Hand-over note: disinfection robot for hospital rooms

I visited a small maker of hospital equipment. It sells to one hospital at a time and expects to build about 60 a year. Its customers want a self-driving robot that disinfects empty patient rooms with UV-C light between patients, plus a charging station to which it returns by itself.

**The work**
- Treat all round from each stop, out to about 3 m, with five or six stops to a room.
- Use the tube the hospitals already stock: 40 W germicidal, 843 mm long, four pins at one end. Ward staff change tubes without tools.
- Run 3 hours on a 25.6 V battery at 480 W while treating. Recharge within 4 hours.

**The building**
- Robot at most 750 mm wide, 950 mm long and 1.7 m high, over everything that sticks out.
- Robot no heavier than 125 kg.
- Ramps of 1 in 12, door sills of 10 mm, and at least 1 m/s in corridors.
- The charging station stands loose against a wall, no more than 300 mm deep, on 230 V through a standard C13 cord.
- Indoors; everything is wiped with disinfectant, and whatever faces the lamps gets UV every day.

**People**
- The light must go out if anyone comes near, and must never burn while the robot travels.
- The robot must stop for people in its way. A stop control must be in reach from either side.
- Standing free, it must not tip when someone pushes it sideways with 200 N at 1.34 m above the floor.
- Staff can drive it by wireless remote, and can push it aside when it is off or flat.

**Money and service**
This is a premium product. Safety and easy repair come before price, but 60 a year won't carry expensive tooling. The battery must come out with the robot standing on its wheels. Processes and suppliers are open.

---

Directions: the robot travels "scanner end" first; the other is the "panel end". The design mass is 108 kg (1,059 N) for the robot, 8 kg of it a counterweight, and 12 kg for its dock.

## Design decisions

**1. Eight bare lamps round one column.** The inverter may draw about 410 W of the 480, which leaves 70 W for computer and safety. At 78% through inverter and ballasts that feeds 320 W of lamps: eight tubes. They stand on a 216 mm circle round an 84 mm column. A cage of outer posts would carry the head as well, but each post would throw a shadow into the room. The column, 6061 tube with a 3 mm wall, also hides the head's cables. A 200 N push at 1.34 m gives 197 N m at its four lead holes; with a net section modulus of about 9,400 mm³ that is 21 MPa, and at most 63 at the holes' edges, against 115 for weld-softened 6061.

**2. A lamp change by hand.** Each tube stands on a spring in a PTFE cup, which UV doesn't attack. Its pins are 8 mm long. Pressed down 9 mm against 16 N, the tube leaves its socket, leans out past the head and lifts away.

**3. Rigid castors, sprung drive wheels.** The scanner must stay level, so four castors are fixed to the frame and the two drive wheels are sprung. Fixed wheels with sprung castors would tilt the scanner's plane at every start and stop. At the foot or crest of a 1 in 12 ramp the wheels must move 300 × 266 / 566 × 0.083 = 11.7 mm. The arms give 18 mm down and 13.5 mm up.

**4. Tied arms against tipping.** Each spring gives 14.85 × (112 − 75) = 549 N, so a tyre bears 549 × 100 / 170 plus about 65 N of unsprung weight: 388 N.
- With independent arms, a side push leaves the near tyre only its own 388 N, and the rest stands on the castor line, which lies at 232 − 30 = 202 mm when both near castors are swung inward: (388 × 0.2875 + 671 × 0.202) / 1.339 = 185 N. That fails.
- Both arms are therefore cross-pinned to one 25 mm pivot pin. The near tyre then takes both loads: (776 × 0.2875 + 283 × 0.202) / 1.339 = 209 N.
- That sum needs the counterweight, a steel bar of 285 × 60 × 60 mm under the rear shelf. Without its 8 kg only 205 N would stand on the castors, and the robot would tip at 198 N. It hangs at the scanner end, where the castors bear least.
- The pin carries 388 × 0.17 = 66 N m, which is 30 MPa at its cross holes.

**5. Drives in line.** Encoder, brake, motor and gearbox take 14 + 29 + 72 + 70 = 185 mm a side, which leaves 16 mm between the two drives.
- Torque: 1 in 12 with 0.5 m/s² and rolling drag needs about 167 N, or 6.7 N m a wheel. The motor gives 0.64 × 15 × 0.9 = 8.6 N m.
- Speed: 3000 / 15 = 200 r/min on a 160 mm wheel is 1.68 m/s.
- Bearings: with 776 N on one tyre, the outer 6204 takes 776 × 38.5 / 22 = 1.4 kN, against a static rating of about 6.5 kN.

**6. The battery across the frame.** The pack is 460 mm long and the bulkheads stand 288 mm apart, so it can't lie lengthwise between them. Crosswise it passes through both frame walls and slides out to the right over the swing arm.

**7. A welded plate frame.** Floor, walls, bulkheads and castor shelves are S235, 4 and 6 mm thick, located by tabs. A 6 mm aluminium top plate carries the tower. The right pivot fork is centred by countersunk screws. The left one floats 1.5 mm each way and takes its place from the pin, because holes cut before welding won't line up afterwards.

**8. Folded steel covers.** They are 1.5 mm DC01, powder coated. Moulded shells would need tools that 60 a year can't repay, and their plastic would face the lamps. Plinth and head are spun aluminium.

**9. People and light.** Four motion detectors in the head and two lamp relays in series guard the light. The relays close only after 10 s of standstill without motion, and a turning wheel opens them. A safety scanner looks out through a slot round the scanner end and sees about 205 degrees. Elsewhere there is no protective field and no bumper, so backing and turning are held to 0.15 m/s and 4 N m a wheel: 2 × 4 / 0.08 = 100 N of push.

**10. A loose dock.** Two bronze leaves press on two brass pads with 6 N each and have 5 mm of overrun. The hollow in the dock's face is the mark that the scanner looks for. The charger lies crosswise to keep the dock shallow.

**11. Cables and cooling.** Lamp leads enter the column at two grommets, signal leads at two others. Cable windows in the plates have edge trim. Two fans in the hood draw air from the open underside past the ballasts: 165 W in 60 m³/h warms it by about 8 K.

**Bought:** motors, gearboxes, couplings, brakes, encoders, wheels, castors, bearings, battery, inverter, ballasts, scanner, cameras, detectors, safety controller, charger, lamps and sockets.

## Making

- Frame plates: laser cut, some bent and tapped, MIG welded, coated as one. Threads are masked.
- Covers, hood and dock: laser cut and bent, each piece's own seams TIG welded. The covers' M4 holes are 6 mm, to take up the frame's error.
- Arms and forks: milled 6061. Shafts, housings, spacers and seats: turned.
- Pivot pin: ground after drilling, because it turns in bushes.
- Counterweight: sawn from 60 mm square bar, drilled, tapped and painted.
- Plinth and drum: spun, each with a laser-cut, tapped ring welded in.
- Camera bezels: printed in nylon powder, since the head's two follow the drum's curve and one holds its camera tilted.
- Lenses: milled from smoked polycarbonate.

## Assembly and service

1. Build both drive modules on the bench and lift them in from below with the springs free.
2. Screw up the right fork, push the pivot pin through, drive in the cross pins, centre and bolt the left fork, then load the springs.
3. Fit counterweight, castors and electrics, the lower rear cover, the top plate and the column.
4. Fit front and rear covers, then lower hood top and plinth over the column.
5. Fit head floor, lamps, sockets and drum; then the hood panels.
6. Slide in the battery and fit the skirts.

For the battery, take off the right skirt and one hatch. A drive module needs both skirts, the hood's rear panel, the rear covers and the scanner off, and the pivot pin drawn. That isn't easy repair, so a shorter way to the pin has still to be worked out.

## Check against the brief

| Target | Verdict |
|---|---|
| Width 750 mm | Met: 679 over the stop buttons |
| Length 950 mm | Met: 843 over the charge pads |
| Height 1.7 m | Met: 1.52 with the remote lying on top |
| Robot 125 kg | Not shown: 108 kg estimated, but the drawn parts and some 3 kg of cables may bring it to 120, which leaves 5 kg for the edges, upper buttons and larger pack. Their mass has to be worked out, and parts lightened if the sum passes 125 |
| 200 N sideways at 1.34 m | Met by the sum at 108 kg, to be proved by a push test: 209 N with both near castors swung inward, 216 N with them trailing. The give of pin and tyres takes about 2 N off each: 209 − 2 = 207 N. A centre of gravity 9 mm off the middle would use up the rest, so every robot must be balanced sideways. Every robot is weighed, and one under 108 kg gets a thicker counterweight |
| 1 m/s | Met: 1.68 |
| Ramp 1 in 12 | Torque met, 7.7 of 8.6 N m even at 125 kg; travel met, 11.7 of 13.5 mm; grip at the foot, where the tyres bear least, to be tested |
| 10 mm sill | To be tested: mounting from rest asks at least 388 × 0.08 × sin 29° = 15 N m of 25 peak, and friction of 0.55 |
| 3 h at 480 W | To be tested with a new pack: 25.6 × 60 / 480 = 3.2 h, but only 3.0 h if lamps, safety, lamp board and logic all draw their rated currents, 17.8 × 25.6 + 4.2 × 12 = 506 W. Missed with an older pack: even at 480 W it falls short once 6% of the capacity is lost. To last until 20% is lost it must hold 480 × 3 / 25.6 / 0.8 = 70.3 Ah, so 72 Ah, in a larger bay, whose place between motors and bulkhead has still to be worked out |
| Recharge in 4 h | To be tested: 60 Ah / 20 A = 3 h plus the taper with the robot off. Left on, its logic and safety may draw 3.3 A of that: 3.6 h plus the taper, and 72 / 16.7 = 4.3 h with 72 Ah. That misses, so the charger must grow with the pack |
| Treated radius 3 m | To be tested by dose |
| Tubes changed without tools | Met: a 9 mm press frees the 8 mm pins |
| Dock 300 mm deep | Met: 261 with the leaves free |
| Light out when someone comes near | People who move: to be tested, on the detectors' coverage. Anyone who lies still: missed, so the lamps must also wait for a safety-rated door unit, on which staff confirm from outside that the room is empty. Opening the door must put the lamps out until staff confirm afresh. The unit and its link to the safety controller have still to be worked out |
| Stops for people | Scanner end: to be tested; flanks and panel end: missed, they rely on low speed and force. Pressure-sensitive edges there must stop the drives at a touch, and add to width and length |
| Stop control on either side | Missed: one on each skirt, but only 0.3 m above the floor, so a standing person must stoop. Each side of the head drum needs one too; its seat in the drum's curve and its lead down the column have still to be worked out |
| Pushed aside when off or flat | Not shown: the release button works from the pack's reserve output, but must be held, 0.3 m above the floor, while pushing. An upper brake button has still to be worked out; effort to be tested |
| Light never on while travelling | To be tested: the relays need 10 s of standstill |
| Returns to its station by itself | To be tested |
| 230 V through a C13 cord | Met: 3 A of its 10 |
| Wireless remote | A gamepad is in the model; driving by it to be tested |
| Battery out with the robot on its wheels | Met: it passes 4 mm above the tyre |
| Disinfectant and daily UV | To be tested |
| Cost | Not costed |

**Weak spots still open**
- Strong springs put 73% of the weight on the tyres. At a crest their load rises to about 900 N, and the castors at the scanner end would carry next to nothing without the counterweight. It puts 79 × (270 + 312) / 566 = 81 N on them, but they may still lift, above all when the robot sets off up a ramp. Their load there has to be worked out; if none is left, the counterweight must grow.
- Pushed fore and aft at the head, the robot starts to rock on its springs at an estimated 50 to 75 N, before it lands on its buffers. The head has then swung about 90 mm; the buyer has still to be asked whether that will do.
- On a wet floor it needs a run-up to a sill. If that fails on test, the tyres need more grip.

**To be done next**

The model that follows has no edges, door unit, upper stop buttons, upper brake button, larger pack or larger charger yet.
1. Work in edges, door unit, upper stop buttons and upper brake button, and test them and the counterweight on a robot: its release waits for all five, and for the tests still open in the table.
2. Work in the larger pack and its larger charger. Release waits for them too, unless the buyer agrees to replace a 60 Ah pack once 6% is lost; his answer isn't in yet.
3. Before release, also work out a shorter way to the pivot pin, the robot's mass and the load on the castors at the scanner end, and ask the buyer about the head's swing.

design.py (build123d, millimetres) builds the pieces and their assembly, and ends with product, the parts list, where each made piece names the folder of its shop programs. Its other words: bodies: what moves as one, the first standing still; joins: how the copies of a body hold; joints: a tree, each at 0 in the pose drawn; stops: copies that meet at the end of a range; loops: pins that close a linkage; couples: gears, screws, belts and cables; rolls: how it runs on the floor; springs: their two ends; cables: drawn only; order: each copy with the way it comes from, and how far; show: about six seconds of the product at work; along: threaded on before the wire is fixed; yearly: how many are made in a year; spec: the ratings, loads, sizes and flows of such a product; drives: what moves each axis; unit: two parts of one bought reducer or screw. Part 1 of 5:

FILE: design.py
"""UV-C disinfection robot on a differential-drive base, with its charging dock."""

from functools import cache
from math import atan2, cos, degrees, radians, sin, sqrt, tan

from build123d import *


# Covers
SKIN = 1.5
SEAM = 0.5
HALF_W, FRONT_Y, CORNER = 325, -390, 53
SIDE_END_Y = 336
REAR_Y, REAR_HALF = 422, 200
HEM_Z, HEM = 62, 12  # below this crease the covers lean in at 45 degrees
WHEEL_HEM, WHEEL_HEM_Y = 6, 118  # the skirt's hem is cut back beside the wheel
STIFFENER, STIFFENER_Z = (284, 44, 4), 88  # under a push of 250 N the skirt gives 3 mm of the 8 to the tyre
SHOULDER_Z, BELT_Z, SHOULDER_IN = 275, 310, 32
SPLIT_Y = 168
SKIRT_KNEE_Z, SKIRT_KNEE_Y = 266, 158
TOP_LIP = 24
SLOT_Y, SLOT_Z0, SLOT_Z1 = 259, 152, 192
SKIRT_SCREW_Y, COVER_SCREW_Y = 157, 179
SCREW_LOW, SCREW_MID, SCREW_HIGH = 71, 134, 167
COVER_HOLE = 6  # under a flanged M4 head: 1 mm each way for the welded frame
LIP_SCREWS = [(x, -344) for x in (-200, 0, 200)]
CAP_Y = 316
CAP_SCREWS = [(s * x, y) for s in (-1, 1) for x, y in ((163, 374), (242, 338))]
VENT, VENT_AT, VENT_TURN = (50, 10), (205, 358), 34.5

# Lenses, panel and fittings of the covers
LENS_Z, LENS_H, LENS_R = 235.5, 33, 3
SIDE_LENS, SIDE_LENS_Y, CORNER_LENS = 116, 251, 46
FRONT_LENS_X, FRONT_LENS = 190, (-97, -69, -52, 58)
LENS_DEEP, LENS_RIM, LENS_PLAY = 10, 5, 0.3
LIGHT_BOARD, LIGHT_HOLES, BOARD_T = (56, 24), 46, 1.6
LIGHT_PLUGS = [(-10, 0), (10, 0)]
LIGHT_POCKET, LENS_PILOT, LENS_PILOT_DEEP = (37, 22, 4), 2.3, 7.5
PANEL, PANEL_Z, PANEL_CUT = (210, 110, 3), 142, 7
PANEL_SCREWS, PANEL_WINDOW = (188, 86), (170, 90)
BEZEL_Z, BEZEL, BEZEL_R, BEZEL_LIP = 245.5, (126, 41), 6, 2
BEZEL_BODY, BEZEL_BACK, BEZEL_FLOOR = (99, 34), 29, 4
CAMERA, CAMERA_SCREWS, CAMERA_RISE = (90, 25, 25), 45, 2  # depth camera, two M3 at 45
STRAP, STRAP_T, STRAP_PRESS = (114, 24), 0.8, 0.5
USB_SHELL, USB_GRIP, USB_Z = (8.3, 2.5, 6.5), (12.3, 6.5, 10.8), 6  # USB-C plug, angled: width, thickness, length
USB_TAIL, USB_ROOM = 22, 0.5
BUTTON_X, BUTTON_HOLE = -114, 22.3  # panel hole of IEC 60947-5-1
DATA_X, PENDANT_X, CHARGE_X = 118, 154, 216
SMALL_SOCKET, LARGE_SOCKET = (30, 23, 18), (33, 26, 21)  # flange, screws apart, barrel
STOP_UP, STOP_FLUTES = 19, 12
RELEASE_X, ANTENNA_X, ANTENNA, ANTENNA_STUD = 75, -60, (36, 22), (12, 14)  # on the rear shoulder, as seen from the dock
CONTACT_Z, DOCK_CONTACT_Z, CONTACTS_APART, BLOCK, BLOCK_SCREWS = 116, 112, 80, (160, 44, 14), 136
PAD, PAD_FLATS, PAD_STUD, PAD_WINDOW = (32, 12), (27, 8), (8, 40), 26
SLEEVE_D, SLEEVE_BORE, SLEEVE_COLLAR, SLEEVE_TIGHT = 14, 8.5, (18, 8), 0.08
CONTACT_WASHER, CONTACT_SPRING, LEAF_WASHER = (8.4, 16, 1.6), (8.2, 16, 0.9), (4.3, 9, 0.8)  # ISO 7089, DIN 2093 A, ISO 7089
SLEEVE_L = BLOCK[2] + LEAF_WASHER[2]
LUG_PALM, LUG_BARREL, LUG_REACH = (12.5, 2), (6.8, 9), 21  # tubular lug for M8

# Hood, deck and tower
HOOD_Z, HOOD_TOP_Z, HOOD_TOP_T, DECK_T = 311, 418, 3, 3
DECK_Z = HOOD_TOP_Z + HOOD_TOP_T + DECK_T
HOOD_HALF, HOOD_FRONT_Y, HOOD_REAR_Y, HOOD_CORNER = 243, -301, 228, 5
HOOD_FOOT_Y = 326
SINK, SINK_Y, SINK_RUN = 12, 160, 15
TOWER_Y = -30
DECK_HALF, DECK_FRONT_Y, DECK_REAR_Y, DECK_HOLE = 210, -276, 222, 14
DECK_SCREW_X, FLANGE_PAST = 202, 10
FRONT_SCREWS, REAR_SCREWS = ([(k * DECK_SCREW_X, y) for k in (-1, 0, 1)] for y in (-267, 190))
SIDE_SCREWS = [(s * DECK_SCREW_X, TOWER_Y + y) for s in (1, -1) for y in (-47, 47)]
DECK_SCREWS = FRONT_SCREWS + REAR_SCREWS + SIDE_SCREWS
DECK_POSTS = [(x, y) for x in (-177, 177) for y in (-170, 126)]
SPUN, SPUN_R, CROWN_IN, CROWN_H = 2, 4, 20, 17
PLINTH_D, PLINTH_H = 300, 63
RING_T, PLINTH_RING_BORE, PLINTH_SCREW_R = 6, 170, 132
COLUMN_D, COLUMN_WALL, COLUMN_HOLE = 84, 3, 86
LEAD_HOLE, LEAD_HOLE_Z = 25, 352
LEAD_WAYS = [(0, -1), (0, 1), (1, 0), (-1, 0)]  # lamp leads at front and rear, signal leads at the sides
COLUMN_SEAL = (110, COLUMN_D - 1, 2)  # it grips the column under the plinth's crown
FOOT_D, FOOT_T, FOOT_SEAT, FOOT_PCD, FOOT_BORE, FOOT_PILOT = 156, 12, 4, 130, 60, (70, 4)
LAMPS, LAMP_R = 8, 108
LAMP_D, LAMP_L, LAMP_CAP, LAMP_Z = 15, 843, (18.5, 18), 484
LAMP_PINS, LAMP_RINGS = (6.35, 7.9, 2.35, 8), (182, 642)  # G10q cap: pitches, pin diameter and length
# A lamp is changed by hand: it is pressed 9 mm down on its spring (6 N fitted, 16 N pressed), which draws its pins, leant out past the head and lifted from its cup
CUSHION_T, LAMP_SPRING_WIRE, LAMP_SPRING_D, LAMP_SPRING_COILS, LAMP_SPRING_FREE, LAMP_SPRING_L = 4, 1.2, 16, 5, 29, 24
CUP_Z = LAMP_Z - CUSHION_T - LAMP_SPRING_L
SUPPORT_D, SUPPORT_HOLE, SUPPORT_CUP, SUPPORT_PEG = 22.6, 23, (19.5, LAMP_Z - CUP_Z + 5), 10
HEAD_D, HEAD_Z, HEAD_H = 296, 1332, 123
HEAD_FLOOR_UP, HEAD_FLOOR_T, HEAD_SCREW_R = 3, 4, 138
HEAD_FLOOR_Z = HEAD_Z + HEAD_FLOOR_UP + HEAD_FLOOR_T
HEAD_RING_BORE = 260
SOCKET_D, SOCKET_HOLE, SOCKET_BODY, SOCKET_NECK = 22, 22.5, 28, 11
SOCKET_HEADER, LAMP_PLUG = (7, 6), (13, 15)  # keyed header on the neck, and the plug over it
COLLAR_D, COLLAR_H, COLLAR_CAP, COLLAR_BORE, COLLAR_PCD = 102, 34, 8, 56, 70
SOCKET_PLATE, PLATE_BORE, SOCKET_SLOT = (250, 4), 50, 22  # a lamp passes through its slot, its socket doesn't
SOCKET_KEY = (8, SOCKET_SLOT - 0.6)  # it lies in the slot and keeps the socket from turning
COLUMN_PLAY = 0.6  # for the tolerance of drawn tube
DOG, DOG_HOLE, DOG_SCREW_L = (5.5, 4), 5.6, 12  # ISO 4028 M8
EYE_Z, HEAD_BEZEL_W, DETECTOR_HOLE = 1418, 116, 16.5
DETECTOR_RIM, DETECTOR_TILT, DETECTOR_KEY = 2.5, 20, 3  # each detector looks down, and a key keeps it so
LOOKOUT_Z, LOOKOUT_TILT, LOOKOUT_WINDOW, LOOKOUT_LIP = 1410, 20, 40.4, 48  # the head's camera toward the scanner end looks down on table tops, rails and stairs
GAMEPAD_AT, GAMEPAD_TURN = (-22, 58), 10

# Frame
WALL_T, PLATE_T, TAB, TAB_PLAY = 4, 6, 30, 0.3
FLOOR_Z, CASTOR_H, FRAME_TOP = 34, 100, BELT_Z - SKIN - PLATE_T
SHELF_Z, TOP_Z = CASTOR_H + PLATE_T, FRAME_TOP + PLATE_T
WALL_X, BAY_Y, FRAME_FOOT_X = 174, 144, 250
WING_Z0, WING_Z1, WING_Y, CLEAT_X, CLEAT_Y = 64, 182, 187, 262, 180  # the pivot pin goes in past the wing's corner
WALL_TABS, FLOOR_TABS, SHELF_TABS, GUSSET_TAB = (75, 240), (-90, 110), (-120, 120), 150
GUSSET_TOP, GUSSET_Y = 285, 305
CASTOR_X, FRONT_CASTOR_Y = 232, -270
REAR_CASTOR_Y = 296
CASTOR_WHEEL, CASTOR_TRAIL, CASTOR_PLATE, CASTOR_BOLTS = (75, 25), 30, (77, 67, 2.5), (61.5, 51.5)
WEIGHT, WEIGHT_Y, WEIGHT_THREAD = (285, 60, 60), 312, 16  # 8 kg, between the castors' sweep and behind the shelf's air slots
WEIGHT_HOLES = [(x, WEIGHT_Y) for x in (-110, 110)]
TOP_SCREWS = [(s * x, y) for s in (-1, 1) for x in (125, 235) for y in (-166, 166)]
POST_D, POST_L = 20, HOOD_TOP_Z - TOP_Z
COMPUTER_Z, DRIVER_AT = 235, (36, 236)  # on the front bulkhead and outside the walls, each behind one cover
# Air comes in at the open underside, rises through the top plate's windows, passes the ballasts and is blown out through the hood's rear: 60 m3/h take 165 W away at 8 K
FAN, FAN_SCREWS, FAN_X, FAN_UP = (80, 25), 71.5, 50, 12
GRILLE_SLOT, GRILLE_PITCH, GRILLE_SLOTS = 4, 6.5, 11
# The battery lies across the frame on a shelf. With the right skirt and its hatch off and its plugs pulled, it is drawn out by its handle, over the swing arm
BATTERY, BATTERY_Y, BATTERY_Z, BATTERY_PLAY = (460, 120, 140), -76, 150, 1.5
BATTERY_SOCKET, BATTERY_PLUG, BATTERY_PLUG_IN = (-26, 76), (47, 21, 58), 20
CHARGE_PORT, CHARGE_PLUG = (-32, 103), (36, 16, 48)
BATTERY_PORTS, BATTERY_HANDLE = {"switch": (14, 70), "data": (30, 84), "reserve": (46, 70)}, (100, 32, 8, 118)  # handle: width, reach, bar, height
BATTERY_PAD, PAD_FITTED, PAD_UP = (100, 40, 10), 7, 28
HATCH, HATCH_X, SHELF_LIP = (BATTERY[1] - 4, 82, 3), BATTERY[0] / 2 + PAD_FITTED, 30
HATCH_SCREWS = [(-30, -21), (30, -21)]
MOTOR_WELL = (20, -8, 72)  # the floor is cut away where the motors come in and droop: from x, between two y
WINDOW_R, TRIM_T, TRIM_LIP = 12, 1.5, 3
WINDOWS = {  # ways for cables and hands, each lined with edge trim: its plate, size and places
    "Upper trim": ("Bulkhead", (64, 44), [(-130, 258), (130, 258)]),
    "Middle trim": ("Bulkhead", (280, 52), [(0, 146)]),
    "Outer trim": ("Bulkhead", (76, 64), [(-258, 182), (258, 182)]),
    "Tray bay trim": ("Frame wall", (60, 30), [(40, 153)]),
    "Corner trim": ("Top plate", (130, 100), [(x, y) for x in (-180, 180) for y in (-258, 250)]),
    "Flank trim": ("Top plate", (40, 110), [(-232, 20), (232, 20)]),
    "End trim": ("Top plate", (150, 40), [(0, -305), (0, 250)]),
}
INVERTER_Y = -246  # its screws stand clear of the cleat above
SHELF_BONDS = [(-152, -200 - 30 * k) for k in range(4)]  # the robot's earth point
TOP_BOND, HOOD_BOND, HEAD_BOND, BOND_STUD = (105, -60), (130, -130), (59, -24), 12
RAIL_L, RAIL_SCREWS, RAIL_Z = 340, 320, 200  # top-hat rail 35 x 7.5 of EN 60715
SCANNER, SCANNER_Y, SCANNER_SCREWS = (102, 102, 145), 333, 70
SPEAKER, SPEAKER_Y, SPEAKER_SCREWS = 66, 108, 53
LAMP_BOARD, LAMP_BOARD_HOLES, LAMP_BOARD_AT, STANDOFF = (100, 70), (90, 60), (-165, 50), 10
LAMP_PLUGS = {"power": (-42, 15), "computer": (-42, -15),
              **{name: (42, 16.5 - 11 * k) for k, name in enumerate(("left lights", "right lights", "left fan", "right fan"))}}

# Drive modules: z runs outward along the axle from the robot's middle, y toward the rear. Their screws are set with thread locker
WHEEL_D, WHEEL_W, WHEEL_OUT, AXLE_Y = 160, 45, 310, 30
RIM_D = 130
RATIO = 15
# Each arm is drawn along by a pivot 170 ahead of its axle and 56 above the floor, so a third of the pull adds to the tyre's load.
# Both arms are cross-pinned to one pivot pin, which is an anti-roll shaft: they rise and droop together, and the tyres take a push from the side
ARM_IN, ARM_T, ARM_L = 193, 40, 170
ARM_OUT, ARM_MID = ARM_IN + ARM_T, ARM_IN + ARM_T / 2
ARM_HUB, ARM_EYE, ARM_BACK, TAIL_Y = 92, 36, 12, -82
ARM_SHIFT, ARM_GATE = 22, (72, 96)  # a module comes up from below, so far out of its place, through a gate in the bulkhead: width, top
DROOP, BUMP = 6, 4.6  # 18 mm down and 13.5 up at the wheel; the foot or crest of a 5 degree ramp asks 12.5
SPRING_Y, BUFFER_Y, BUFFER = 70, -68, (20, 15)
BUFFER_X, BUFFER_OUT = ARM_IN + BUFFER[0] / 2, ARM_IN + BUFFER[0]
PIN_D, PIN_LEAD, BUSH = 25, 2, (28, 11.5, 35, 1.5)
# The cross pins are spring pins of ISO 8752, each with its slot in the line of the load
SPRING_PIN_D = 8  # nominal diameter: that of the drilled hole
SPRING_PIN_L = 40  # length
SPRING_PIN_WALL = 1.5  # wall thickness
SPRING_PIN_CHAMFER = 1.8  # length of the tapered ends
SPRING_PIN_SLOT = 0.96  # slot width, fitted
PUNCH_HOLE = 8  # through shelf and fork, to drive a cross pin out
CHEEK, FORK_H, FORK_L, FORK_BASE, FORK_PLAY, FORK_SCREWS = 10, 44, 44, 12, 0.2, 22
FORK_FLOAT = 1.5  # each way, of the left fork on its bolts
FORK_BOLT, FORK_BOLT_FLANGE, FORK_BOLT_HEAD = (6, 20), (14.2, 1.1, 2), (10, 6.6)  # DIN 6921: thread, length; diameter, edge, root; flats, height
FORK_W = ARM_T + 2 * (BUSH[3] + FORK_PLAY + CHEEK)
AXLE_Z, PIVOT_Y, PIVOT_Z = WHEEL_D / 2, AXLE_Y + ARM_L, CASTOR_H - FORK_L
PIVOT_DROP = AXLE_Z - PIVOT_Z
FRAME_SIZE, GEARBOX_L, MOTOR_L, BRAKE_L, ENCODER_L = 60, 70, 72, 29, 14
GEAR_PILOT, GEAR_PCD, MOTOR_PILOT, MOTOR_PCD, BRAKE_PCD, ENCODER_PCD = 40, 52, 50, 70, 48, 32  # 60 mm servo flange
MOTOR_AT = ARM_IN - GEARBOX_L
BRAKE_AT = MOTOR_AT - MOTOR_L
ENCODER_AT = BRAKE_AT - BRAKE_L
HOUSING_D, HOUSING_FLANGE, HOUSING_PCD, SPIGOT, RECESS = 62, 8, 78, (64, 4), 10
BEARING, BEARING_AT, BEARING_GAP = (20, 47, 14), 242, 8  # 6204-2RS
BEARING_END = BEARING_AT + 2 * BEARING[2] + BEARING_GAP
BORE_GROOVE = (49.5, 1.85)  # DIN 472
HOUSING_END, HUB_AT, HUB_L, SHAFT_THREAD = 283, 282, 21, (8, 22)
SHAFT_END = HUB_AT + HUB_L - 0.5
WHEEL_WASHER = (36, 7)  # it ends level with the tyre
STUB_D, COUPLING, COUPLING_AT, SHAFT_AT, SHAFT_COLLAR = 14, (36, 40), 198, 219, (26, 3.5)
COUPLING_HUB, JAW_ANGLE, JAW_ROOT, SPIDER_BORE = 15, 36, 23, 19.5
SMALL_KEY, LARGE_KEY = (5, 16, 3), (6, 18, 3.5)  # DIN 6885: width, length, depth in the shaft
# The spring goes in under its shelf at its free length, and the adjuster then loads it until the tyre bears 390 N on the level
SPRING_WIRE, SPRING_D, SPRING_COILS, SPRING_FREE, SPRING_L = 4.5, 36, 9, 112, 75
SEAT_D, SEAT_SPIGOT, SEAT_T, SEAT_PEG = 36, (26.5, 12), 4, 10
SPRING_Z = AXLE_Z + ARM_BACK + SEAT_T
SPRING_SHELF_Z, SPRING_SHELF_T, STOP_SHELF_Z, SHELF_OUT = SPRING_Z + SPRING_FREE + SEAT_T + 13, 8, 132, 235

# Dock
DOCK_HALF, DOCK_BACK, DOCK_SIDE_Y, DOCK_FACE_Y, DOCK_LEDGE_Y, DOCK_LEDGE_HALF = 372, 705, 585, 542, 485, 295
DOCK_Z, DOCK_CHIN_Z, DOCK_LEDGE_Z, DOCK_LIP_Z, DOCK_BROW_Z, DOCK_TOP_Z = 30, 68, 134, 262, 276, 292
MARK_HALF, MARK_APEX = 282, (165, 612, 152)
FACE_SCREWS = [(x, z) for x in (-320, 320) for z in (159, 239)]
LEDGE_SCREWS = [(x, z) for x in (-279, 279) for z in (84, 119)]
LID_SCREWS = [(x, 691) for x in (-345, -154, 154, 345)]
DOCK_FEET, DOCK_FOOT_D, RUBBER_STUD = [(x, y) for x in (-310, 310) for y in (575, 680)], 25, 18
DOCK_MID_Y, METER, METER_Z, DOCK_KNOB_Z = 645, (88, 38), 193, 250
DOCK_VENTS, DOCK_VENT_Z, DOCK_VENT_PITCH = 6, 72, 10
SIGN, SIGN_SLOT, SIGN_BRIDGE, SIGN_FLASH = (128, 26), 3, 6, [(-22, -1), (4, 5), (2, 1)]
DOCK_PANE = (144, 36, 3)
INLET, INLET_Y, INLET_Z = (27.5, 32), 610, 86  # IEC 60320 C14
CLEAT = (37.2, 110, 4)
DOCK_BLOCK, LEAF_AT, LEAF_PIN = (288, 36, BLOCK[2]), 120, 15
LEAF, LEAF_FREE = (0.8, 30), 5  # docked it is 5 mm down and presses with 6 N; 5 mm further its knee lands on the middle of a buffer
CHASSIS_BONDS, LID_BOND = [(-200 - 30 * k, 640) for k in range(3)], (-40, 620)
LEAF_RISE = DOCK_LEDGE_Y - REAR_Y - 2 * SLEEVE_L - PAD[1]

CLEAR = {3: 3.4, 4: 4.5, 5: 5.5, 6: 6.6, 8: 9}  # ISO 273, medium
PITCH = {3: 0.5, 4: 0.7, 5: 0.8, 6: 1, 8: 1.25, 10: 1.5}
SINK_HEAD = 2.24  # head of an ISO 10642 screw, in diameters
CLINCH_HOLE = {3: 4.2, 4: 5.4, 6: 8.7, 8: 10.5}
UP = (Align.CENTER, Align.CENTER, Align.MIN)
DOWN = (Align.CENTER, Align.CENTER, Align.MAX)
CUT = Mode.SUBTRACT


def ring(radius, count, start=0, centre=(0, 0)):
    """Points evenly spaced on a circle."""
    return [(centre[0] + radius * cos(radians(start + 360 * k / count)), centre[1] + radius * sin(radians(start + 360 * k / count))) for k in range(count)]


def grid(dx, dy, centre=(0, 0)):
    """The corners of a rectangle."""
    return [(centre[0] + i * dx / 2, centre[1] + j * dy / 2) for i in (-1, 1) for j in (-1, 1)]


def both(half):
    """An outline from its right half."""
    return [*half, *((-p[0], *p[1:]) for p in reversed(half))]


def outline(points, radius=0, plane=Plane.XY):
    """A sketch of straight sides, with rounded corners."""
    with BuildSketch(plane) as sketch:
        area = sum(a[0] * b[1] - a[1] * b[0] for a, b in zip(points, points[1:] + points[:1]))
        Polygon(*(points if area > 0 else points[::-1]), align=None)
        if radius:
            fillet(sketch.vertices(), radius)
    return sketch.sketch


def window(width, height, radius, points=((0, 0),), plane=Plane.XY, turn=0):
    """A sketch of rounded rectangles."""
    with BuildSketch(plane) as sketch:
        with Locations(*points):
            RectangleRounded(width, height, radius, rotation=turn)
    return sketch.sketch


def circles(diameter, points=((0, 0),), plane=Plane.XY):
    """A sketch of round holes."""
    with BuildSketch(plane) as sketch:
        with Locations(*points):
            Circle(diameter / 2)
    return sketch.sketch


def pierce(sketch, depth=8):
    """Cuts a sketch through the wall that it lies on."""
    extrude(sketch, amount=depth, both=True, mode=CUT)


def turned(points):
    """Revolves a half section of (diameter, z) points about z."""
    revolve(outline([(d / 2, z) for d, z in points], plane=Plane.XZ), Axis.Z)


def sides(corners):
    return list(zip(corners, corners[1:] + corners[:1]))


def folded(facets, thickness, inside, beside=(), radius=None, relief=0):
    """Sheet metal from the flat facets of its outer face. Each facet is bent from the first one before it that it meets,
    at an inner radius of one thickness unless another is given; its other shared edges are weld seams, and those with the facets beside are open seams.
    relief: each bend stops so far short of its corners."""
    radius = radius or thickness
    loops = [[Vector(p) for p in facet] for facet in (*facets, *beside)]
    normal = lambda loop: sum((a.cross(b) for a, b in sides(loop)), Vector()).normalized()
    same = lambda e, f: (e[0] - f[0]).length + (e[1] - f[1]).length < 1e-3
    if normal(loops[0]).dot(loops[0][0] - Vector(inside)) < 0:
        loops[0].reverse()
    setback, bends = {}, []
    for k, loop in enumerate(loops[1:], 1):
        before = [(j, m, edge) for j in range(k) for m, edge in enumerate(sides(loops[j]))]
        if any(same(edge, own) for _, _, edge in before for own in sides(loop)):
            loop.reverse()
        shared = [(j, m, n, edge) for j, m, edge in before for n, own in enumerate(sides(loop)) if same(edge, own[::-1])]
        for count, (j, m, n, (a, b)) in enumerate(shared):
            way, angle = (b - a).normalized(), normal(loops[j]).get_angle(normal(loop))
            convex = normal(loops[j]).cross(normal(loop)).dot(way) > 0
            bent = count == 0 and k < len(facets)
            setback[j, m] = setback[k, n] = tan(radians(angle / 2)) * (radius * bent + thickness * convex) + (0 if bent else 0.1 if k < len(facets) else SEAM)
            if bent:
                bends.append((j, m, k, n, way, angle, convex))
    flats = []
    for k, loop in enumerate(loops[:len(facets)]):
        inward = [normal(loop).cross(b - a).normalized() for a, b in sides(loop)]
        flats.append([])
        for n, corner in enumerate(loop):
            u, v, du, dv = inward[n - 1], inward[n], setback.get((k, (n - 1) % len(loop)), 0), setback.get((k, n), 0)
            flats[k].append(corner + ((u - v * u.dot(v)) * du + (v - u * u.dot(v)) * dv) / (1 - u.dot(v) ** 2))
    solids = [Solid.extrude(Face(Wire.make_polygon(flat)), normal(flat) * -thickness) for flat in flats]
    for j, m, k, n, way, angle, convex in bends:
        (a, b), (d, c), out = sides(flats[j])[m], sides(flats[k])[n], normal(flats[j])
        a, b = a + way * (max(0, (c - a).dot(way)) + relief), b + way * (min(0, (d - b).dot(way)) - relief)
        section = Face(Wire.make_polygon([a, b, b - out * thickness, a - out * thickness]))
        solids.append(Solid.revolve(section, angle, Axis(a - out * (radius + thickness), way) if convex else Axis(a + out * radius, -way)))
    return solids[0].fuse(*solids[1:], tol=1e-4).clean()


def band(low, high):
    """The facets between two rows of corners."""
    return [[a, b, d, c] for a, b, c, d in zip(low, low[1:], high, high[1:])]


def plan(inset=0):
    """The four corners of the base's right side, from the front to the rear, moved in by inset."""
    slant = Vector(REAR_HALF - HALF_W, REAR_Y - SIDE_END_Y).get_angle(Vector(0, 1))
    front, side, rear = (inset * tan(radians(a / 2)) for a in (45, slant, 90 - slant))
    return [(HALF_W - CORNER - front, FRONT_Y + inset), (HALF_W - inset, FRONT_Y + CORNER + front),
            (HALF_W - inset, SIDE_END_Y - side), (REAR_HALF - rear, REAR_Y - inset)]


def front_row(inset, z):
    return both([(x, y, z) for x, y in ((HALF_W - inset, -SPLIT_Y - SEAM), *plan(inset)[1::-1])])


def rear_row(inset, z):
    return both([(x, y, z) for x, y in ((HALF_W - inset, SPLIT_Y + SEAM), *plan(inset)[2:])])


def from_middle(facets):
    """Five facets in the order of their bends."""
    return [facets[k] for k in (2, 1, 3, 0, 4)]


def facing(origin, out):
    """The plane of a cover's outer face: x level, z outward."""
    return Plane(origin, Vector(0, 0, 1).cross(Vector(out)), out)


def wall_between(a, b, z):
    """The planes of the right and left wall between two corners of the plan."""
    return [facing((s * (a[0] + b[0]) / 2, (a[1] + b[1]) / 2, z), (s * (b[1] - a[1]), a[0] - b[0], 0)) for s in (1, -1)]


FRONT, REAR = facing((0, FRONT_Y, 0), (0, -1, 0)), facing((0, REAR_Y, 0), (0, 1, 0))
FLANKS = [Plane.YZ.offset(HALF_W), Plane.YZ.offset(-HALF_W)]
BROW = facing((0, FRONT_Y + SHOULDER_IN / 2, (SHOULDER_Z + BELT_Z) / 2), (0, SHOULDER_Z - BELT_Z, SHOULDER_IN))
NAPE = facing((0, REAR_Y - SHOULDER_IN / 2, (SHOULDER_Z + BELT_Z) / 2), (0, BELT_Z - SHOULDER_Z, SHOULDER_IN))
HOOD_BACK = facing((0, (HOOD_FOOT_Y + HOOD_REAR_Y) / 2, (HOOD_Z + HOOD_TOP_Z) / 2), (0, HOOD_TOP_Z - HOOD_Z, HOOD_FOOT_Y - HOOD_REAR_Y))
FAN_PLACES = [(-FAN_X, FAN_UP), (FAN_X, FAN_UP)]
STOP_FACE = facing((HALF_W - STOP_UP * sin(radians(45)), 0, SKIRT_KNEE_Z + STOP_UP * cos(radians(45))), (1, 0, 1))
FRONT_LENSES = [facing((s * FRONT_LENS_X, FRONT_Y, LENS_Z), (0, -1, 0)) for s in (1, -1)]
CORNER_LENSES = wall_between(*plan()[:2], LENS_Z)
FLANK_LENSES = [facing((s * HALF_W, y, LENS_Z), (s, 0, 0)) for y in (-SIDE_LENS_Y, SIDE_LENS_Y) for s in (1, -1)]
TAIL_LENSES = wall_between(*plan()[2:], LENS_Z)
SOCKETS = [(DATA_X, SMALL_SOCKET), (PENDANT_X, SMALL_SOCKET), (CHARGE_X, LARGE_SOCKET)]
MIDDLE = (0, 0, 150)


def front_lens_outline(side, play=0, plane=Plane.XY):
    tip, step, rise, end = FRONT_LENS
    low, high = -LENS_H / 2 - play, LENS_H / 2 + play
    corners = [(tip - play, low), (end + play, low), (end + play, high), (rise - play / 2, high), (step - play / 2, play), (tip - play, play)]
    return outline([(side * x, y) for x, y in corners], LENS_R, plane)


def lens_window(length, plane):
    return window(length + 2 * LENS_PLAY, LENS_H + 2 * LENS_PLAY, LENS_R, plane=plane)


def bezel_window(plane, height=BEZEL_BODY[1], z=0):
    return window(BEZEL_BODY[0] + 0.6, height + 0.6, 4, [(0, z)], plane)


# Covers: the seams between the flanges of one piece are TIG welded and dressed


@cache
def make_front_cover():
    hem, knee, belt = front_row(0, HEM_Z), front_row(0, SHOULDER_Z), front_row(SHOULDER_IN, BELT_Z)
    lip = [*belt[2:4], *((x * 0.9, y + TOP_LIP, z) for x, y, z in belt[3:1:-1])]
    with BuildPart() as cover:
        add(folded([*from_middle(band(hem, knee)), *band(knee, belt), *band(hem, front_row(HEM, HEM_Z - HEM)), lip], SKIN, MIDDLE))
        for side, plane in zip((1, -1), FRONT_LENSES):
            pierce(front_lens_outline(side, LENS_PLAY, plane))
        for plane in CORNER_LENSES:
            pierce(lens_window(CORNER_LENS, plane))
        for plane in FLANK_LENSES[:2]:
            pierce(lens_window(SIDE_LENS, plane))
        pierce(bezel_window(FRONT, z=BEZEL_Z))
        pierce(window(*PANEL_WINDOW, 6, [(0, PANEL_Z)], FRONT))
        pierce(circles(CLINCH_HOLE[3], grid(*PANEL_SCREWS, (0, PANEL_Z)), FRONT))
        pierce(circles(BUTTON_HOLE, [(BUTTON_X, 0)], BROW), 2)
        for x, (_, screws, barrel) in SOCKETS:
            pierce(circles(barrel + 0.5, [(x, 0)], BROW), 2)
            pierce(circles(CLINCH_HOLE[3], grid(screws, screws, (x, 0)), BROW), 2)
        for plane in FLANKS:
            pierce(circles(COVER_HOLE, [(-COVER_SCREW_Y, SCREW_LOW), (-COVER_SCREW_Y, SCREW_HIGH)], plane))
        pierce(circles(COVER_HOLE, LIP_SCREWS, Plane.XY.offset(BELT_Z)))
    return cover.part


@cache
def make_side_skirt():
    top = HALF_W - (BELT_Z - SKIRT_KNEE_Z)
    edge = SPLIT_Y - SEAM
    wall = [(HALF_W, y, z) for y, z in both([(edge, HEM_Z), (edge, SKIRT_KNEE_Z - 5), (SKIRT_KNEE_Y, SKIRT_KNEE_Z)])]
    rows = [[(x, y, z) for y in (-SKIRT_KNEE_Y, SKIRT_KNEE_Y)] for x, z in ((HALF_W, SKIRT_KNEE_Z), (top, BELT_Z), (top - TOP_LIP, BELT_Z))]
    hem = [(HALF_W - inset, y, HEM_Z - inset) for y, inset in both([(edge, 0), (edge, HEM), (WHEEL_HEM_Y + HEM, HEM), (WHEEL_HEM_Y, WHEEL_HEM)])]
    with BuildPart() as skirt:
        add(folded([wall, *band(*rows[:2]), *band(*rows[1:]), hem], SKIN, MIDDLE))
        pierce(circles(COVER_HOLE, [(s * SKIRT_SCREW_Y, z) for s in (-1, 1) for z in (SCREW_LOW, SCREW_HIGH)], FLANKS[0]))
        pierce(circles(BUTTON_HOLE, plane=STOP_FACE), 2)
    return skirt.part


@cache
def make_skirt_stiffener():
    with BuildPart() as bar:
        extrude(window(*STIFFENER[:2], 3), STIFFENER[2])
    return bar.part


@cache
def make_rear_cover():
    knee = rear_row(0, SHOULDER_Z)
    walls = band(rear_row(0, SLOT_Z1), knee)
    for k, x in ((0, HALF_W), (4, -HALF_W)):
        corners = [(SPLIT_Y + SEAM, SLOT_Z0 + SEAM), (SLOT_Y, SLOT_Z0 + SEAM), (SLOT_Y, SLOT_Z1), (SIDE_END_Y, SLOT_Z1), (SIDE_END_Y, SHOULDER_Z), (SPLIT_Y + SEAM, SHOULDER_Z)]
        walls[k] = [(x, y, z) for y, z in corners]
    with BuildPart() as cover:
        add(folded([*from_middle(walls), *band(knee, rear_row(SHOULDER_IN, BELT_Z))], SKIN, MIDDLE))
        for plane in FLANK_LENSES[2:] + TAIL_LENSES:
            pierce(lens_window(SIDE_LENS, plane))
        for plane in FLANKS:
            pierce(circles(COVER_HOLE, [(COVER_SCREW_Y, SCREW_HIGH)], plane))
        pierce(bezel_window(REAR, z=BEZEL_Z))
        pierce(circles(BUTTON_HOLE, [(RELEASE_X, 0)], NAPE), 2)
        pierce(circles(ANTENNA_STUD[0] + 0.5, [(ANTENNA_X, 0)], NAPE), 2)
    return cover.part


@cache
def make_rear_cap():
    side, rear = plan(SHOULDER_IN + 1.2)[2:]
    with BuildPart() as cap:
        extrude(outline(both([(side[0], CAP_Y - 10), side, rear])), SKIN)
        pierce(circles(COVER_HOLE, CAP_SCREWS))
        for s in (-1, 1):
            pierce(window(*VENT, 2, [(s * VENT_AT[0], VENT_AT[1])], turn=-s * VENT_TURN))
    return cap.part


@cache
def make_rear_apron():
    hem = rear_row(0, HEM_Z)
    with BuildPart() as apron:
        add(folded([*from_middle(band(hem, rear_row(0, SLOT_Z0))), *band(hem, rear_row(HEM, HEM_Z - HEM))], SKIN, MIDDLE))
        for plane in FLANKS:
            pierce(circles(COVER_HOLE, [(COVER_SCREW_Y, SCREW_LOW), (COVER_SCREW_Y, SCREW_MID)], plane))
        pierce(circles(PAD_WINDOW, [(s * CONTACTS_APART / 2, CONTACT_Z) for s in (-1, 1)], REAR))
        pierce(circles(CLEAR[5], [(s * BLOCK_SCREWS / 2, CONTACT_Z) for s in (-1, 1)], REAR))
    return apron.part


@cache
def make_scanner_ledge():
    side, rear = plan(SKIN + 0.2)[2:]
    floor = [(x, y, SLOT_Z0) for x, y in both([(side[0], SLOT_Y), side, rear])]
    baffle = [(x, SLOT_Y, z) for x, z in both([(side[0], SLOT_Z0), (side[0] - 1, SLOT_Z1 + 4)])]
    with BuildPart() as ledge:
        add(folded([floor, baffle], SKIN, (0, SIDE_END_Y, 0)))
    return ledge.part


def hood_rows():
    """The corners of the hood's right half, from the front to the rear: at its foot and at its top."""
    (front, corner), x = plan(SHOULDER_IN)[:2], HALF_W - SHOULDER_IN
    flank = lambda x: [(x, -SINK_Y - SINK_RUN), (x - SINK, -SINK_Y), (x - SINK, SINK_Y), (x, SINK_Y + SINK_RUN)]
    foot = [front, corner, *flank(x), (x, HOOD_FOOT_Y)]
    top = [(HOOD_HALF - HOOD_CORNER, HOOD_FRONT_Y), (HOOD_HALF, HOOD_FRONT_Y + HOOD_CORNER), *flank(HOOD_HALF), (HOOD_HALF, HOOD_REAR_Y)]
    return [(*p, HOOD_Z) for p in foot], [(*p, HOOD_TOP_Z) for p in top]


def hood_facets():
    """All round the hood: the right half from the front, the rear, the left half, the front."""
    foot, top = (both(row) for row in hood_rows())
    return band(foot + foot[:1], top + top[:1])


def hood_panel(own, beside, screws):
    """A panel that hangs under the hood's top by a flange, and slides off with the tower in place."""
    facets = hood_facets()
    a, b = (Vector(p) for p in facets[own[0]][2:])
    along = (b - a).normalized()
    inward = along.cross(Vector(0, 0, 1))
    width = (Vector(screws[0]) - a).dot(inward) + FLANGE_PAST
    flange = [a, b, b + (inward - along / 2) * width, a + (inward + along / 2) * width]
    add(folded([*(facets[k] for k in own), flange], SKIN, MIDDLE, [facets[k] for k in beside]))
    pierce(circles(CLINCH_HOLE[3], screws, Plane.XY.offset(HOOD_TOP_Z)), 2)


@cache
def make_hood_front():
    with BuildPart() as panel:
        hood_panel((13, 0, 12, 1, 11), (2, 10), FRONT_SCREWS)
    return panel.part


@cache
def make_hood_side():
    with BuildPart() as panel:
        hood_panel((3, 2, 4), (1, 5), [(x, y) if x > 0 else (-x, -y) for x, y in SIDE_SCREWS])
    return panel.part


@cache
def make_hood_rear():
    with BuildPart() as panel:
        hood_panel((6, 5, 7), (4, 8), REAR_SCREWS)
        with BuildSketch(HOOD_BACK) as grilles:
            for k in range(GRILLE_SLOTS):
                up = GRILLE_PITCH * (k - (GRILLE_SLOTS - 1) / 2)
                with Locations(*((x, y + up) for x, y in FAN_PLACES)):
                    SlotOverall(2 * sqrt((FAN[0] / 2 - 2) ** 2 - up**2), GRILLE_SLOT)
        pierce(grilles.sketch, 2)
        pierce(circles(CLEAR[4], [p for at in FAN_PLACES for p in grid(FAN_SCREWS, FAN_SCREWS, at)], HOOD_BACK), 2)
    return panel.part


PLINTH_SCREWS = ring(PLINTH_SCREW_R, 4, 45, (0, TOWER_Y))
LAMP_RING = ring(LAMP_R, LAMPS)


@cache
def make_hood_top():
    with BuildPart() as top:
        extrude(outline(both([p[:2] for p in hood_rows()[1]])), HOOD_TOP_T)
        pierce(circles(PLINTH_RING_BORE, [(0, TOWER_Y)]))
        pierce(window(300, 60, 10, [(0, -215), (0, 140)]))
        pierce(circles(CLEAR[6], DECK_POSTS + PLINTH_SCREWS))
        pierce(circles(4, DECK_SCREWS))
    return top.part


def deck_half(y0, y1):
    own = lambda points: [p for p in points if y0 < p[1] < y1]
    with BuildPart() as deck:
        extrude(window(2 * DECK_HALF, y1 - y0, 1, [(0, (y0 + y1) / 2)]), DECK_T)
        pierce(circles(COLUMN_HOLE, [(0, TOWER_Y)]))
        pierce(circles(DECK_HOLE, own(DECK_POSTS)))
        pierce(circles(CLEAR[6], own(PLINTH_SCREWS)))
        with Locations(*((*p, DECK_T) for p in own(DECK_SCREWS))):
            CounterSinkHole(CLEAR[3] / 2, SINK_HEAD * 3 / 2, counter_sink_angle=90)
    return deck.part


@cache
def make_front_deck():
    return deck_half(DECK_FRONT_Y, TOWER_Y - SEAM / 2)


@cache
def make_rear_deck():
    return deck_half(TOWER_Y + SEAM / 2, DECK_REAR_Y)


@cache
def make_deck_sealant():
    """It fills the seam between the deck's halves."""
    with BuildPart() as bead:
        with Locations((PLINTH_RING_BORE / 2, 0)):
            Box(DECK_HALF - PLINTH_RING_BORE / 2 - 1, SEAM, DECK_T, align=(Align.MIN, Align.CENTER, Align.MIN))
    return bead.part


def spun_section(diameter, height, inset=0):
    """Half the section of a drum with a chamfered crown, crown down on z = 0, moved in by inset."""
    slope = degrees(atan2(CROWN_H, CROWN_IN))
    r, rim = diameter / 2, height + inset
    corners = [(r - CROWN_IN - inset * tan(radians(slope / 2)), inset), (r - inset, CROWN_H + inset * tan(radians(45 - slope / 2)))]
    with BuildSketch(Plane.XZ) as section:
        Polygon((0, inset), *corners, (r - inset, rim), (0, rim), align=None)
        fillet([v for v in section.vertices() if v.X > 1 and v.Y < height - 1], SPUN_R + SPUN - inset)
    return section.sketch


@cache
def make_plinth():
    with BuildPart() as plinth:
        revolve(spun_section(PLINTH_D, PLINTH_H), Axis.Z)
        revolve(spun_section(PLINTH_D, PLINTH_H, SPUN), Axis.Z, mode=CUT)
        pierce(circles(COLUMN_HOLE))
        pierce(circles(SUPPORT_HOLE, LAMP_RING))
    return plinth.part


@cache
def make_plinth_ring():
    with BuildPart() as part:
        extrude(circles(PLINTH_D - 2 * SPUN - 0.4), RING_T)
        pierce(circles(PLINTH_RING_BORE))
        pierce(circles(6, ring(PLINTH_SCREW_R, 4, 45)))
        pierce(circles(SUPPORT_PEG + 0.3, LAMP_RING))
    return part.part


EYE_DOWN, LOOKOUT_DOWN = HEAD_Z + HEAD_H - EYE_Z, HEAD_Z + HEAD_H - LOOKOUT_Z
DETECTOR_WAYS = ring(1, 4, 45)
HEAD_SCREWS = ring(HEAD_SCREW_R, 6)


@cache
def make_head_drum():
    r = HEAD_D / 2
    with BuildPart() as drum:
        revolve(spun_section(HEAD_D, HEAD_H), Axis.Z)
        revolve(spun_section(HEAD_D, HEAD_H, SPUN), Axis.Z, mode=CUT)
        pierce(bezel_window(facing((0, -r, EYE_DOWN), (0, -1, 0))), 20)
        pierce(bezel_window(facing((0, r, LOOKOUT_DOWN), (0, 1, 0)), LOOKOUT_WINDOW), 20)
        for x, y in DETECTOR_WAYS:
            wall = facing((r * x, r * y, EYE_DOWN), (x, y, 0))
            pierce(circles(DETECTOR_HOLE, plane=wall))
            pierce(circles(DETECTOR_KEY, [(0, DETECTOR_HOLE / 2)], wall))
    return drum.part


@cache
def make_head_ring():
    with BuildPart() as part:
        extrude(circles(HEAD_D - 2 * SPUN - 0.4), RING_T)
        pierce(circles(HEAD_RING_BORE))
        pierce(circles(4, HEAD_SCREWS))
    return part.part


@cache
def make_head_floor():
    with BuildPart() as floor:
        extrude(circles(HEAD_D - 2 * SPUN - 2), HEAD_FLOOR_T)
        pierce(circles(COLUMN_HOLE))
        pierce(circles(SOCKET_HOLE, LAMP_RING))
        pierce(circles(CLEAR[4], HEAD_SCREWS))
    return floor.part


COLUMN_Z = TOP_Z + FOOT_T - FOOT_SEAT

COLUMN_L = HEAD_FLOOR_Z + COLLAR_H - COLLAR_CAP - COLUMN_Z
FOOT_SCREWS = ring(FOOT_PCD / 2, 6)
COLLAR_SCREWS = ring(COLLAR_PCD / 2, 4, 45)
# The dog points of three set screws stand in holes of the column; their uneven spacing lets the head go on one way only
COLLAR_SET, COLLAR_SET_Z = [ring(1, 1, angle)[0] for angle in (90, 215, 325)], 14
COLUMN_HOLES = [(LEAD_HOLE, LEAD_HOLE_Z - COLUMN_Z, LEAD_WAYS), (DOG_HOLE, HEAD_FLOOR_Z + COLLAR_SET_Z - COLUMN_Z, COLLAR_SET)]


@cache
def make_column():
    with BuildPart() as column:
        Cylinder(COLUMN_D / 2, COLUMN_L, align=UP)
        Cylinder(COLUMN_D / 2 - COLUMN_WALL, COLUMN_L, align=UP, mode=CUT)
        for d, z, ways in COLUMN_HOLES:
            for x, y in ways:
                extrude(circles(d, plane=facing((0, 0, z), (x, y, 0))), COLUMN_D, mode=CUT)
    return column.part


@cache
def make_column_seal():
    with BuildPart() as seal:
        extrude(circles(COLUMN_SEAL[0]), COLUMN_SEAL[2])
        pierce(circles(COLUMN_SEAL[1]))
    return seal.part


@cache
def make_column_foot():
    seat, floor, (pilot, deep) = COLUMN_D + COLUMN_PLAY, FOOT_T - FOOT_SEAT, FOOT_PILOT
    with BuildPart() as foot:
        turned([(FOOT_BORE, -deep), (pilot - 2, -deep), (pilot, 1 - deep), (pilot, 0), (FOOT_D, 0), (FOOT_D, FOOT_T - 1), (FOOT_D - 2, FOOT_T),
                (seat + 1, FOOT_T), (seat, FOOT_T - 0.5), (seat, floor), (FOOT_BORE + 2, floor), (FOOT_BORE, floor - 1)])
        pierce(circles(CLEAR[8], FOOT_SCREWS), FOOT_T)
    return foot.part


@cache
def make_column_collar():
    seat, roof = COLUMN_D + COLUMN_PLAY, COLLAR_H - COLLAR_CAP
    with BuildPart() as collar:
        turned([(seat + 2, 0), (COLLAR_D, 0), (COLLAR_D, COLLAR_H), (COLLAR_BORE, COLLAR_H), (COLLAR_BORE, roof), (seat, roof), (seat, 1)])
        extrude(circles(5, COLLAR_SCREWS, Plane.XY.offset(roof)), COLLAR_CAP, mode=CUT)
        for x, y in COLLAR_SET:
            extrude(circles(8, plane=facing((0, 0, COLLAR_SET_Z), (x, y, 0))), COLLAR_D, mode=CUT)
    return collar.part


@cache
def make_lamp_support():
    (cup, deep), floor = SUPPORT_CUP, CUP_Z - DECK_Z - RING_T
    with BuildPart() as support:
        turned([(0, -RING_T + 0.5), (SUPPORT_PEG - 1, -RING_T + 0.5), (SUPPORT_PEG, -RING_T + 1), (SUPPORT_PEG, 0), (SUPPORT_D, 0),
                (SUPPORT_D, floor + deep), (cup, floor + deep), (cup, floor), (0, floor)])
    return support.part


@cache
def make_lamp_cushion():
    with BuildPart() as cushion:
        extrude(circles(LAMP_CAP[0]), CUSHION_T)
    return cushion.part


@cache
def make_lamp_spring():
    return tube(LAMP_SPRING_D, LAMP_SPRING_D - 2 * LAMP_SPRING_WIRE, LAMP_SPRING_L)


def lens(face, flange):
    with BuildPart() as part:
        extrude(face, -SKIN)
        extrude(flange, SKIN - LENS_DEEP)
        back = Plane.XY.offset(-LENS_DEEP)
        extrude(window(*LIGHT_POCKET[:2], 3.5, plane=back), LIGHT_POCKET[2], mode=CUT)
        extrude(circles(LENS_PILOT, [(-LIGHT_HOLES / 2, 0), (LIGHT_HOLES / 2, 0)], back), LENS_PILOT_DEEP, mode=CUT)
    return part.part


def lens_flange(length, middle=0):
    return window(length + 2 * LENS_RIM, LENS_H + 2 * LENS_RIM, LENS_R, [(middle, 0)], Plane.XY.offset(-SKIN))


def front_lens(side):
    tip, *_, end = FRONT_LENS
    return lens(front_lens_outline(side), lens_flange(end - tip, side * (tip + end) / 2))


@cache
def make_right_front_lens():
    return front_lens(1)


@cache
def make_left_front_lens():
    return front_lens(-1)


@cache
def make_corner_lens():
    return lens(window(CORNER_LENS, LENS_H, LENS_R), lens_flange(CORNER_LENS))


@cache
def make_side_lens():
    return lens(window(SIDE_LENS, LENS_H, LENS_R), lens_flange(SIDE_LENS))


@cache
def make_light_board():
    with BuildPart() as board:
        extrude(window(*LIGHT_BOARD, 2), BOARD_T)
        pierce(circles(3.2, [(-LIGHT_HOLES / 2, 0), (LIGHT_HOLES / 2, 0)]))
    return board.part


@cache
def make_front_panel():
    with BuildPart() as panel:
        with BuildSketch() as face:
            Rectangle(*PANEL[:2])
            chamfer(face.vertices(), PANEL_CUT)
        extrude(amount=PANEL[2])
        pierce(circles(CLEAR[3], grid(*PANEL_SCREWS)))
    return panel.part


CAMERA_HOLES = [(-CAMERA_SCREWS / 2, 0), (CAMERA_SCREWS / 2, 0)]
STRAP_LEG = BEZEL_BACK - SKIN
LOOKOUT_AIM = Location((0, -2, 0), (LOOKOUT_TILT, 0, 0))  # the camera's axis, from the middle of its window


def head_bezel_back(tilt=0):
    """How far a bezel reaches into the drum, along its camera's axis."""
    return (HEAD_D / 2 - sqrt((HEAD_D / 2 - SPUN) ** 2 - (STRAP[0] / 2) ** 2)) / cos(radians(tilt)) + STRAP_LEG


def camera_seat(back, rise, aim=Location()):
    """The pocket of a depth camera in its bezel, with the holes for its screws, and at its end a notch from behind for its plug."""
    floor = Plane(aim * Pos(0, rise, BEZEL_FLOOR - back))
    extrude(window(CAMERA[0] + 0.8, CAMERA[1] + 0.8, CAMERA[1] / 2, plane=floor), back + 10, mode=CUT)
    pierce(circles(CLEAR[3] + 0.2, CAMERA_HOLES, floor))
    with Locations(floor.location * Pos(CAMERA[0] / 2 - USB_ROOM, USB_GRIP[0] / 2 + USB_ROOM, USB_Z + USB_GRIP[1] / 2 + USB_ROOM)):
        Box(USB_GRIP[2], BEZEL_BODY[1], back, align=(Align.MIN, Align.MAX, Align.MAX), mode=CUT)


@cache
def make_base_bezel():
    with BuildPart() as bezel:
        extrude(window(*BEZEL, BEZEL_R), BEZEL_LIP)
        chamfer(bezel.edges().group_by(Axis.Z)[-1], 0.8)
        extrude(window(*BEZEL_BODY, 4), -BEZEL_BACK)
        camera_seat(BEZEL_BACK, CAMERA_RISE)
    return bezel.part


def head_bezel(lip, tilt=0, aim=Location()):
    r, back = HEAD_D / 2, head_bezel_back(tilt)
    drum = Plane.XZ.shift_origin((0, 0, -r))
    with BuildPart() as bezel:
        extrude(window(HEAD_BEZEL_W, lip, 3, plane=Plane.XY.offset(BEZEL_LIP)), -BEZEL_BACK)
        extrude(circles(2 * r, plane=drum), lip, both=True, mode=CUT)
        extrude(window(*BEZEL_BODY, 4, plane=Plane(aim).offset(-back)), back + 10)
        extrude(circles(2 * (r + BEZEL_LIP) - 0.2, plane=drum), lip, both=True, mode=Mode.INTERSECT)
        camera_seat(back, 0, aim)
    return bezel.part


@cache
def make_head_bezel():
    return head_bezel(BEZEL[1])


@cache
def make_lookout_bezel():
    return head_bezel(LOOKOUT_LIP, LOOKOUT_TILT, LOOKOUT_AIM)


def camera_strap(tilt=0):
    """A spring strip: its legs press on the cover from behind and draw the bezel's lip on to it."""
    x, y, leg = STRAP[0] / 2, STRAP[1] / 2, lambda v: STRAP_LEG + STRAP_PRESS - v * tan(radians(tilt))
    rows = [[(u, v, z) for u, z in ((-x, leg(v)), (-x, -STRAP_T), (x, -STRAP_T), (x, leg(v)))] for v in (-y, y)]
    with BuildPart() as strap:
        add(folded([band(*rows)[k] for k in (1, 0, 2)], STRAP_T, (0, 0, 10), radius=2 * STRAP_T))
        pierce(circles(CLEAR[3], CAMERA_HOLES))
    return strap.part


@cache
def make_camera_strap():
    return camera_strap()


@cache
def make_lookout_strap():
    return camera_strap(LOOKOUT_TILT)


# Dock


def dock_half(y):
    """The dock's half width along its slanted cheeks."""
    return DOCK_LEDGE_HALF + (DOCK_HALF - DOCK_LEDGE_HALF) * (y - DOCK_LEDGE_Y) / (DOCK_SIDE_Y - DOCK_LEDGE_Y)


DOCK_MIDDLE = (0, 660, 100)
DOCK_FLANKS = [facing((s * DOCK_HALF, 0, 0), (s, 0, 0)) for s in (1, -1)]
DOCK_FACE, DOCK_LEDGE = (facing((0, y, 0), (0, -1, 0)) for y in (DOCK_FACE_Y, DOCK_LEDGE_Y))
DOCK_NOSE_Y = DOCK_FACE_Y - SKIN - 0.1
DOCK_BROW = facing((0, (DOCK_NOSE_Y + DOCK_SIDE_Y) / 2, (DOCK_BROW_Z + DOCK_TOP_Z) / 2), (0, DOCK_BROW_Z - DOCK_TOP_Z, DOCK_SIDE_Y - DOCK_NOSE_Y))


def dock_side(s, vent_length, vent_y):
    tab_y, roof, shelf = DOCK_LEDGE_Y + SKIN, DOCK_TOP_Z - SKIN - 0.2, DOCK_LEDGE_Z - SKIN - 0.2
    flank = [(s * DOCK_HALF, y, z) for y, z in ((DOCK_SIDE_Y, DOCK_Z), (DOCK_BACK, DOCK_Z), (DOCK_BACK, roof), (DOCK_SIDE_Y, roof))]
    cheek = [(s * dock_half(y), y, z) for y, z in ((DOCK_SIDE_Y, DOCK_Z), (DOCK_SIDE_Y, roof), (DOCK_FACE_Y + SEAM, DOCK_BROW_Z - 3), (DOCK_FACE_Y + SEAM, shelf),
                                                   (tab_y + 8, shelf), (tab_y, shelf - 2), (tab_y, DOCK_CHIN_Z), (DOCK_FACE_Y, DOCK_Z))]
    tab = [(s * x, tab_y, z) for x, z in ((dock_half(tab_y), DOCK_CHIN_Z), (dock_half(tab_y), shelf - 2), (DOCK_LEDGE_HALF - 30, shelf - 2), (DOCK_LEDGE_HALF - 30, DOCK_CHIN_Z))]
    plane = DOCK_FLANKS[s < 0]
    with BuildPart() as side:
        add(folded([flank, cheek, tab], SKIN, DOCK_MIDDLE))
        pierce(window(METER[0] - 5.6, METER[1] - 5.6, 1, [(s * DOCK_MID_Y, METER_Z)], plane))
        pierce(window(vent_length, 3, 1.2, [(s * vent_y, DOCK_VENT_Z + k * DOCK_VENT_PITCH) for k in range(DOCK_VENTS + (s > 0))], plane))
        pierce(circles(CLINCH_HOLE[4], [p for p in LEDGE_SCREWS if p[0] * s > 0], DOCK_LEDGE))
        if s > 0:
            pierce(circles(BUTTON_HOLE, [(DOCK_MID_Y, DOCK_KNOB_Z)], plane))
            pierce(window(*INLET, 1, [(INLET_Y, INLET_Z)], plane))
        else:
            pierce(circles(LARGE_SOCKET[2] + 0.5, [(-DOCK_MID_Y - 12, DOCK_KNOB_Z)], plane))
            pierce(circles(CLINCH_HOLE[3], grid(LARGE_SOCKET[1], LARGE_SOCKET[1], (-DOCK_MID_Y - 12, DOCK_KNOB_Z)), plane))
            pierce(circles(CLEAR[5], DOCK_EARTH, plane))
    return side.part


DOCK_EARTH = [(-676, 139), (-676, 159)]


@cache
def make_dock_right_side():
    return dock_side(1, 42, 657)


@cache
def make_dock_left_side():
    return dock_side(-1, 58, 636)


@cache
def make_dock_chassis():
    x, chin, roof = DOCK_HALF - SKIN - 0.1, DOCK_LEDGE_Y + 5, DOCK_TOP_Z - SKIN
    cheek = lambda y: dock_half(y) - 2.1
    base = [(u, y, DOCK_Z) for u, y in both([(cheek(DOCK_FACE_Y), DOCK_FACE_Y), (x, DOCK_SIDE_Y + 0.7), (x, DOCK_BACK)])]
    rows = [[(-x, y, z), (x, y, z)] for y, z in ((DOCK_BACK, DOCK_Z), (DOCK_BACK, roof), (DOCK_BACK - 26, roof))]
    slope = both([(cheek(DOCK_FACE_Y), DOCK_FACE_Y, DOCK_Z), (cheek(chin), chin, DOCK_CHIN_Z - 2)])
    with BuildPart() as chassis:
        add(folded([base, *band(*rows[:2]), *band(*rows[1:]), slope], SKIN, DOCK_MIDDLE))
        pierce(circles(CLINCH_HOLE[4], LID_SCREWS, Plane.XY.offset(roof)), 2)
        pierce(circles(CLINCH_HOLE[6], DOCK_FEET, Plane.XY.offset(DOCK_Z)))
        pierce(circles(CLINCH_HOLE[4], fixings(*DOCK_UNITS), Plane.XY.offset(DOCK_Z)))
    return chassis.part


@cache
def make_dock_lid():
    y = DOCK_NOSE_Y
    on_brow = lambda x, v: (x, v, DOCK_BROW_Z + (DOCK_TOP_Z - DOCK_BROW_Z) * (v - y) / (DOCK_SIDE_Y - y))
    nose = dock_half(y + 2)
    top = both([(DOCK_HALF, v, DOCK_TOP_Z) for v in (DOCK_BACK, DOCK_SIDE_Y)])
    brow = both([on_brow(DOCK_HALF, DOCK_SIDE_Y), on_brow(DOCK_HALF, DOCK_SIDE_Y - 2), on_brow(nose, y + 4), on_brow(nose, y)])
    with BuildPart() as lid:
        add(folded([top, brow, both([(nose, y, z) for z in (DOCK_BROW_Z, DOCK_LIP_Z)])], SKIN, DOCK_MIDDLE))
        pierce(circles(COVER_HOLE, LID_SCREWS, Plane.XY.offset(DOCK_TOP_Z)))
        with BuildSketch(DOCK_BROW) as sign:
            RectangleRounded(*SIGN, SIGN_SLOT + 1)
            RectangleRounded(SIGN[0] - 2 * SIGN_SLOT, SIGN[1] - 2 * SIGN_SLOT, 1, mode=CUT)
            Rectangle(SIGN[0], SIGN_BRIDGE, mode=CUT)
        pierce(sign.sketch, 2)
        pierce(outline([(s * u, s * v) for s in (1, -1) for u, v in SIGN_FLASH], 0.5, DOCK_BROW), 2)
    return lid.part


@cache
def make_dock_pane():
    """It closes the lid's slots from below."""
    with BuildPart() as pane:
        extrude(window(*DOCK_PANE[:2], 3), DOCK_PANE[2])
    return pane.part


@cache
def make_dock_face():
    """The hollow is the mark by which the scanner finds the dock."""
    low, high, edge = DOCK_LEDGE_Z + 3, DOCK_LIP_Z, dock_half(DOCK_FACE_Y) - 2.2
    x, y, z = MARK_APEX
    roof = both([(MARK_HALF, DOCK_FACE_Y, high), (x, y, z + 6)])
    ends = [[(s * MARK_HALF, DOCK_FACE_Y, high), (s * x, y, z + 6), (s * x, y, z - 6), (s * MARK_HALF, DOCK_FACE_Y, low)] for s in (-1, 1)]
    strips = [[(s * u, DOCK_FACE_Y, v) for u, v in ((MARK_HALF, low), (edge, low), (edge, high), (MARK_HALF, high))] for s in (-1, 1)]
    back, floor = both([(x, y, z + 6), (x, y, z - 6)]), both([(x, y, z - 6), (MARK_HALF, DOCK_FACE_Y, low)])
    with BuildPart() as face:
        add(folded([roof, back, floor, *ends, *strips], SKIN, (0, DOCK_BACK, DOCK_TOP_Z), relief=3))
        pierce(circles(COVER_HOLE, FACE_SCREWS, DOCK_FACE))
    return face.part
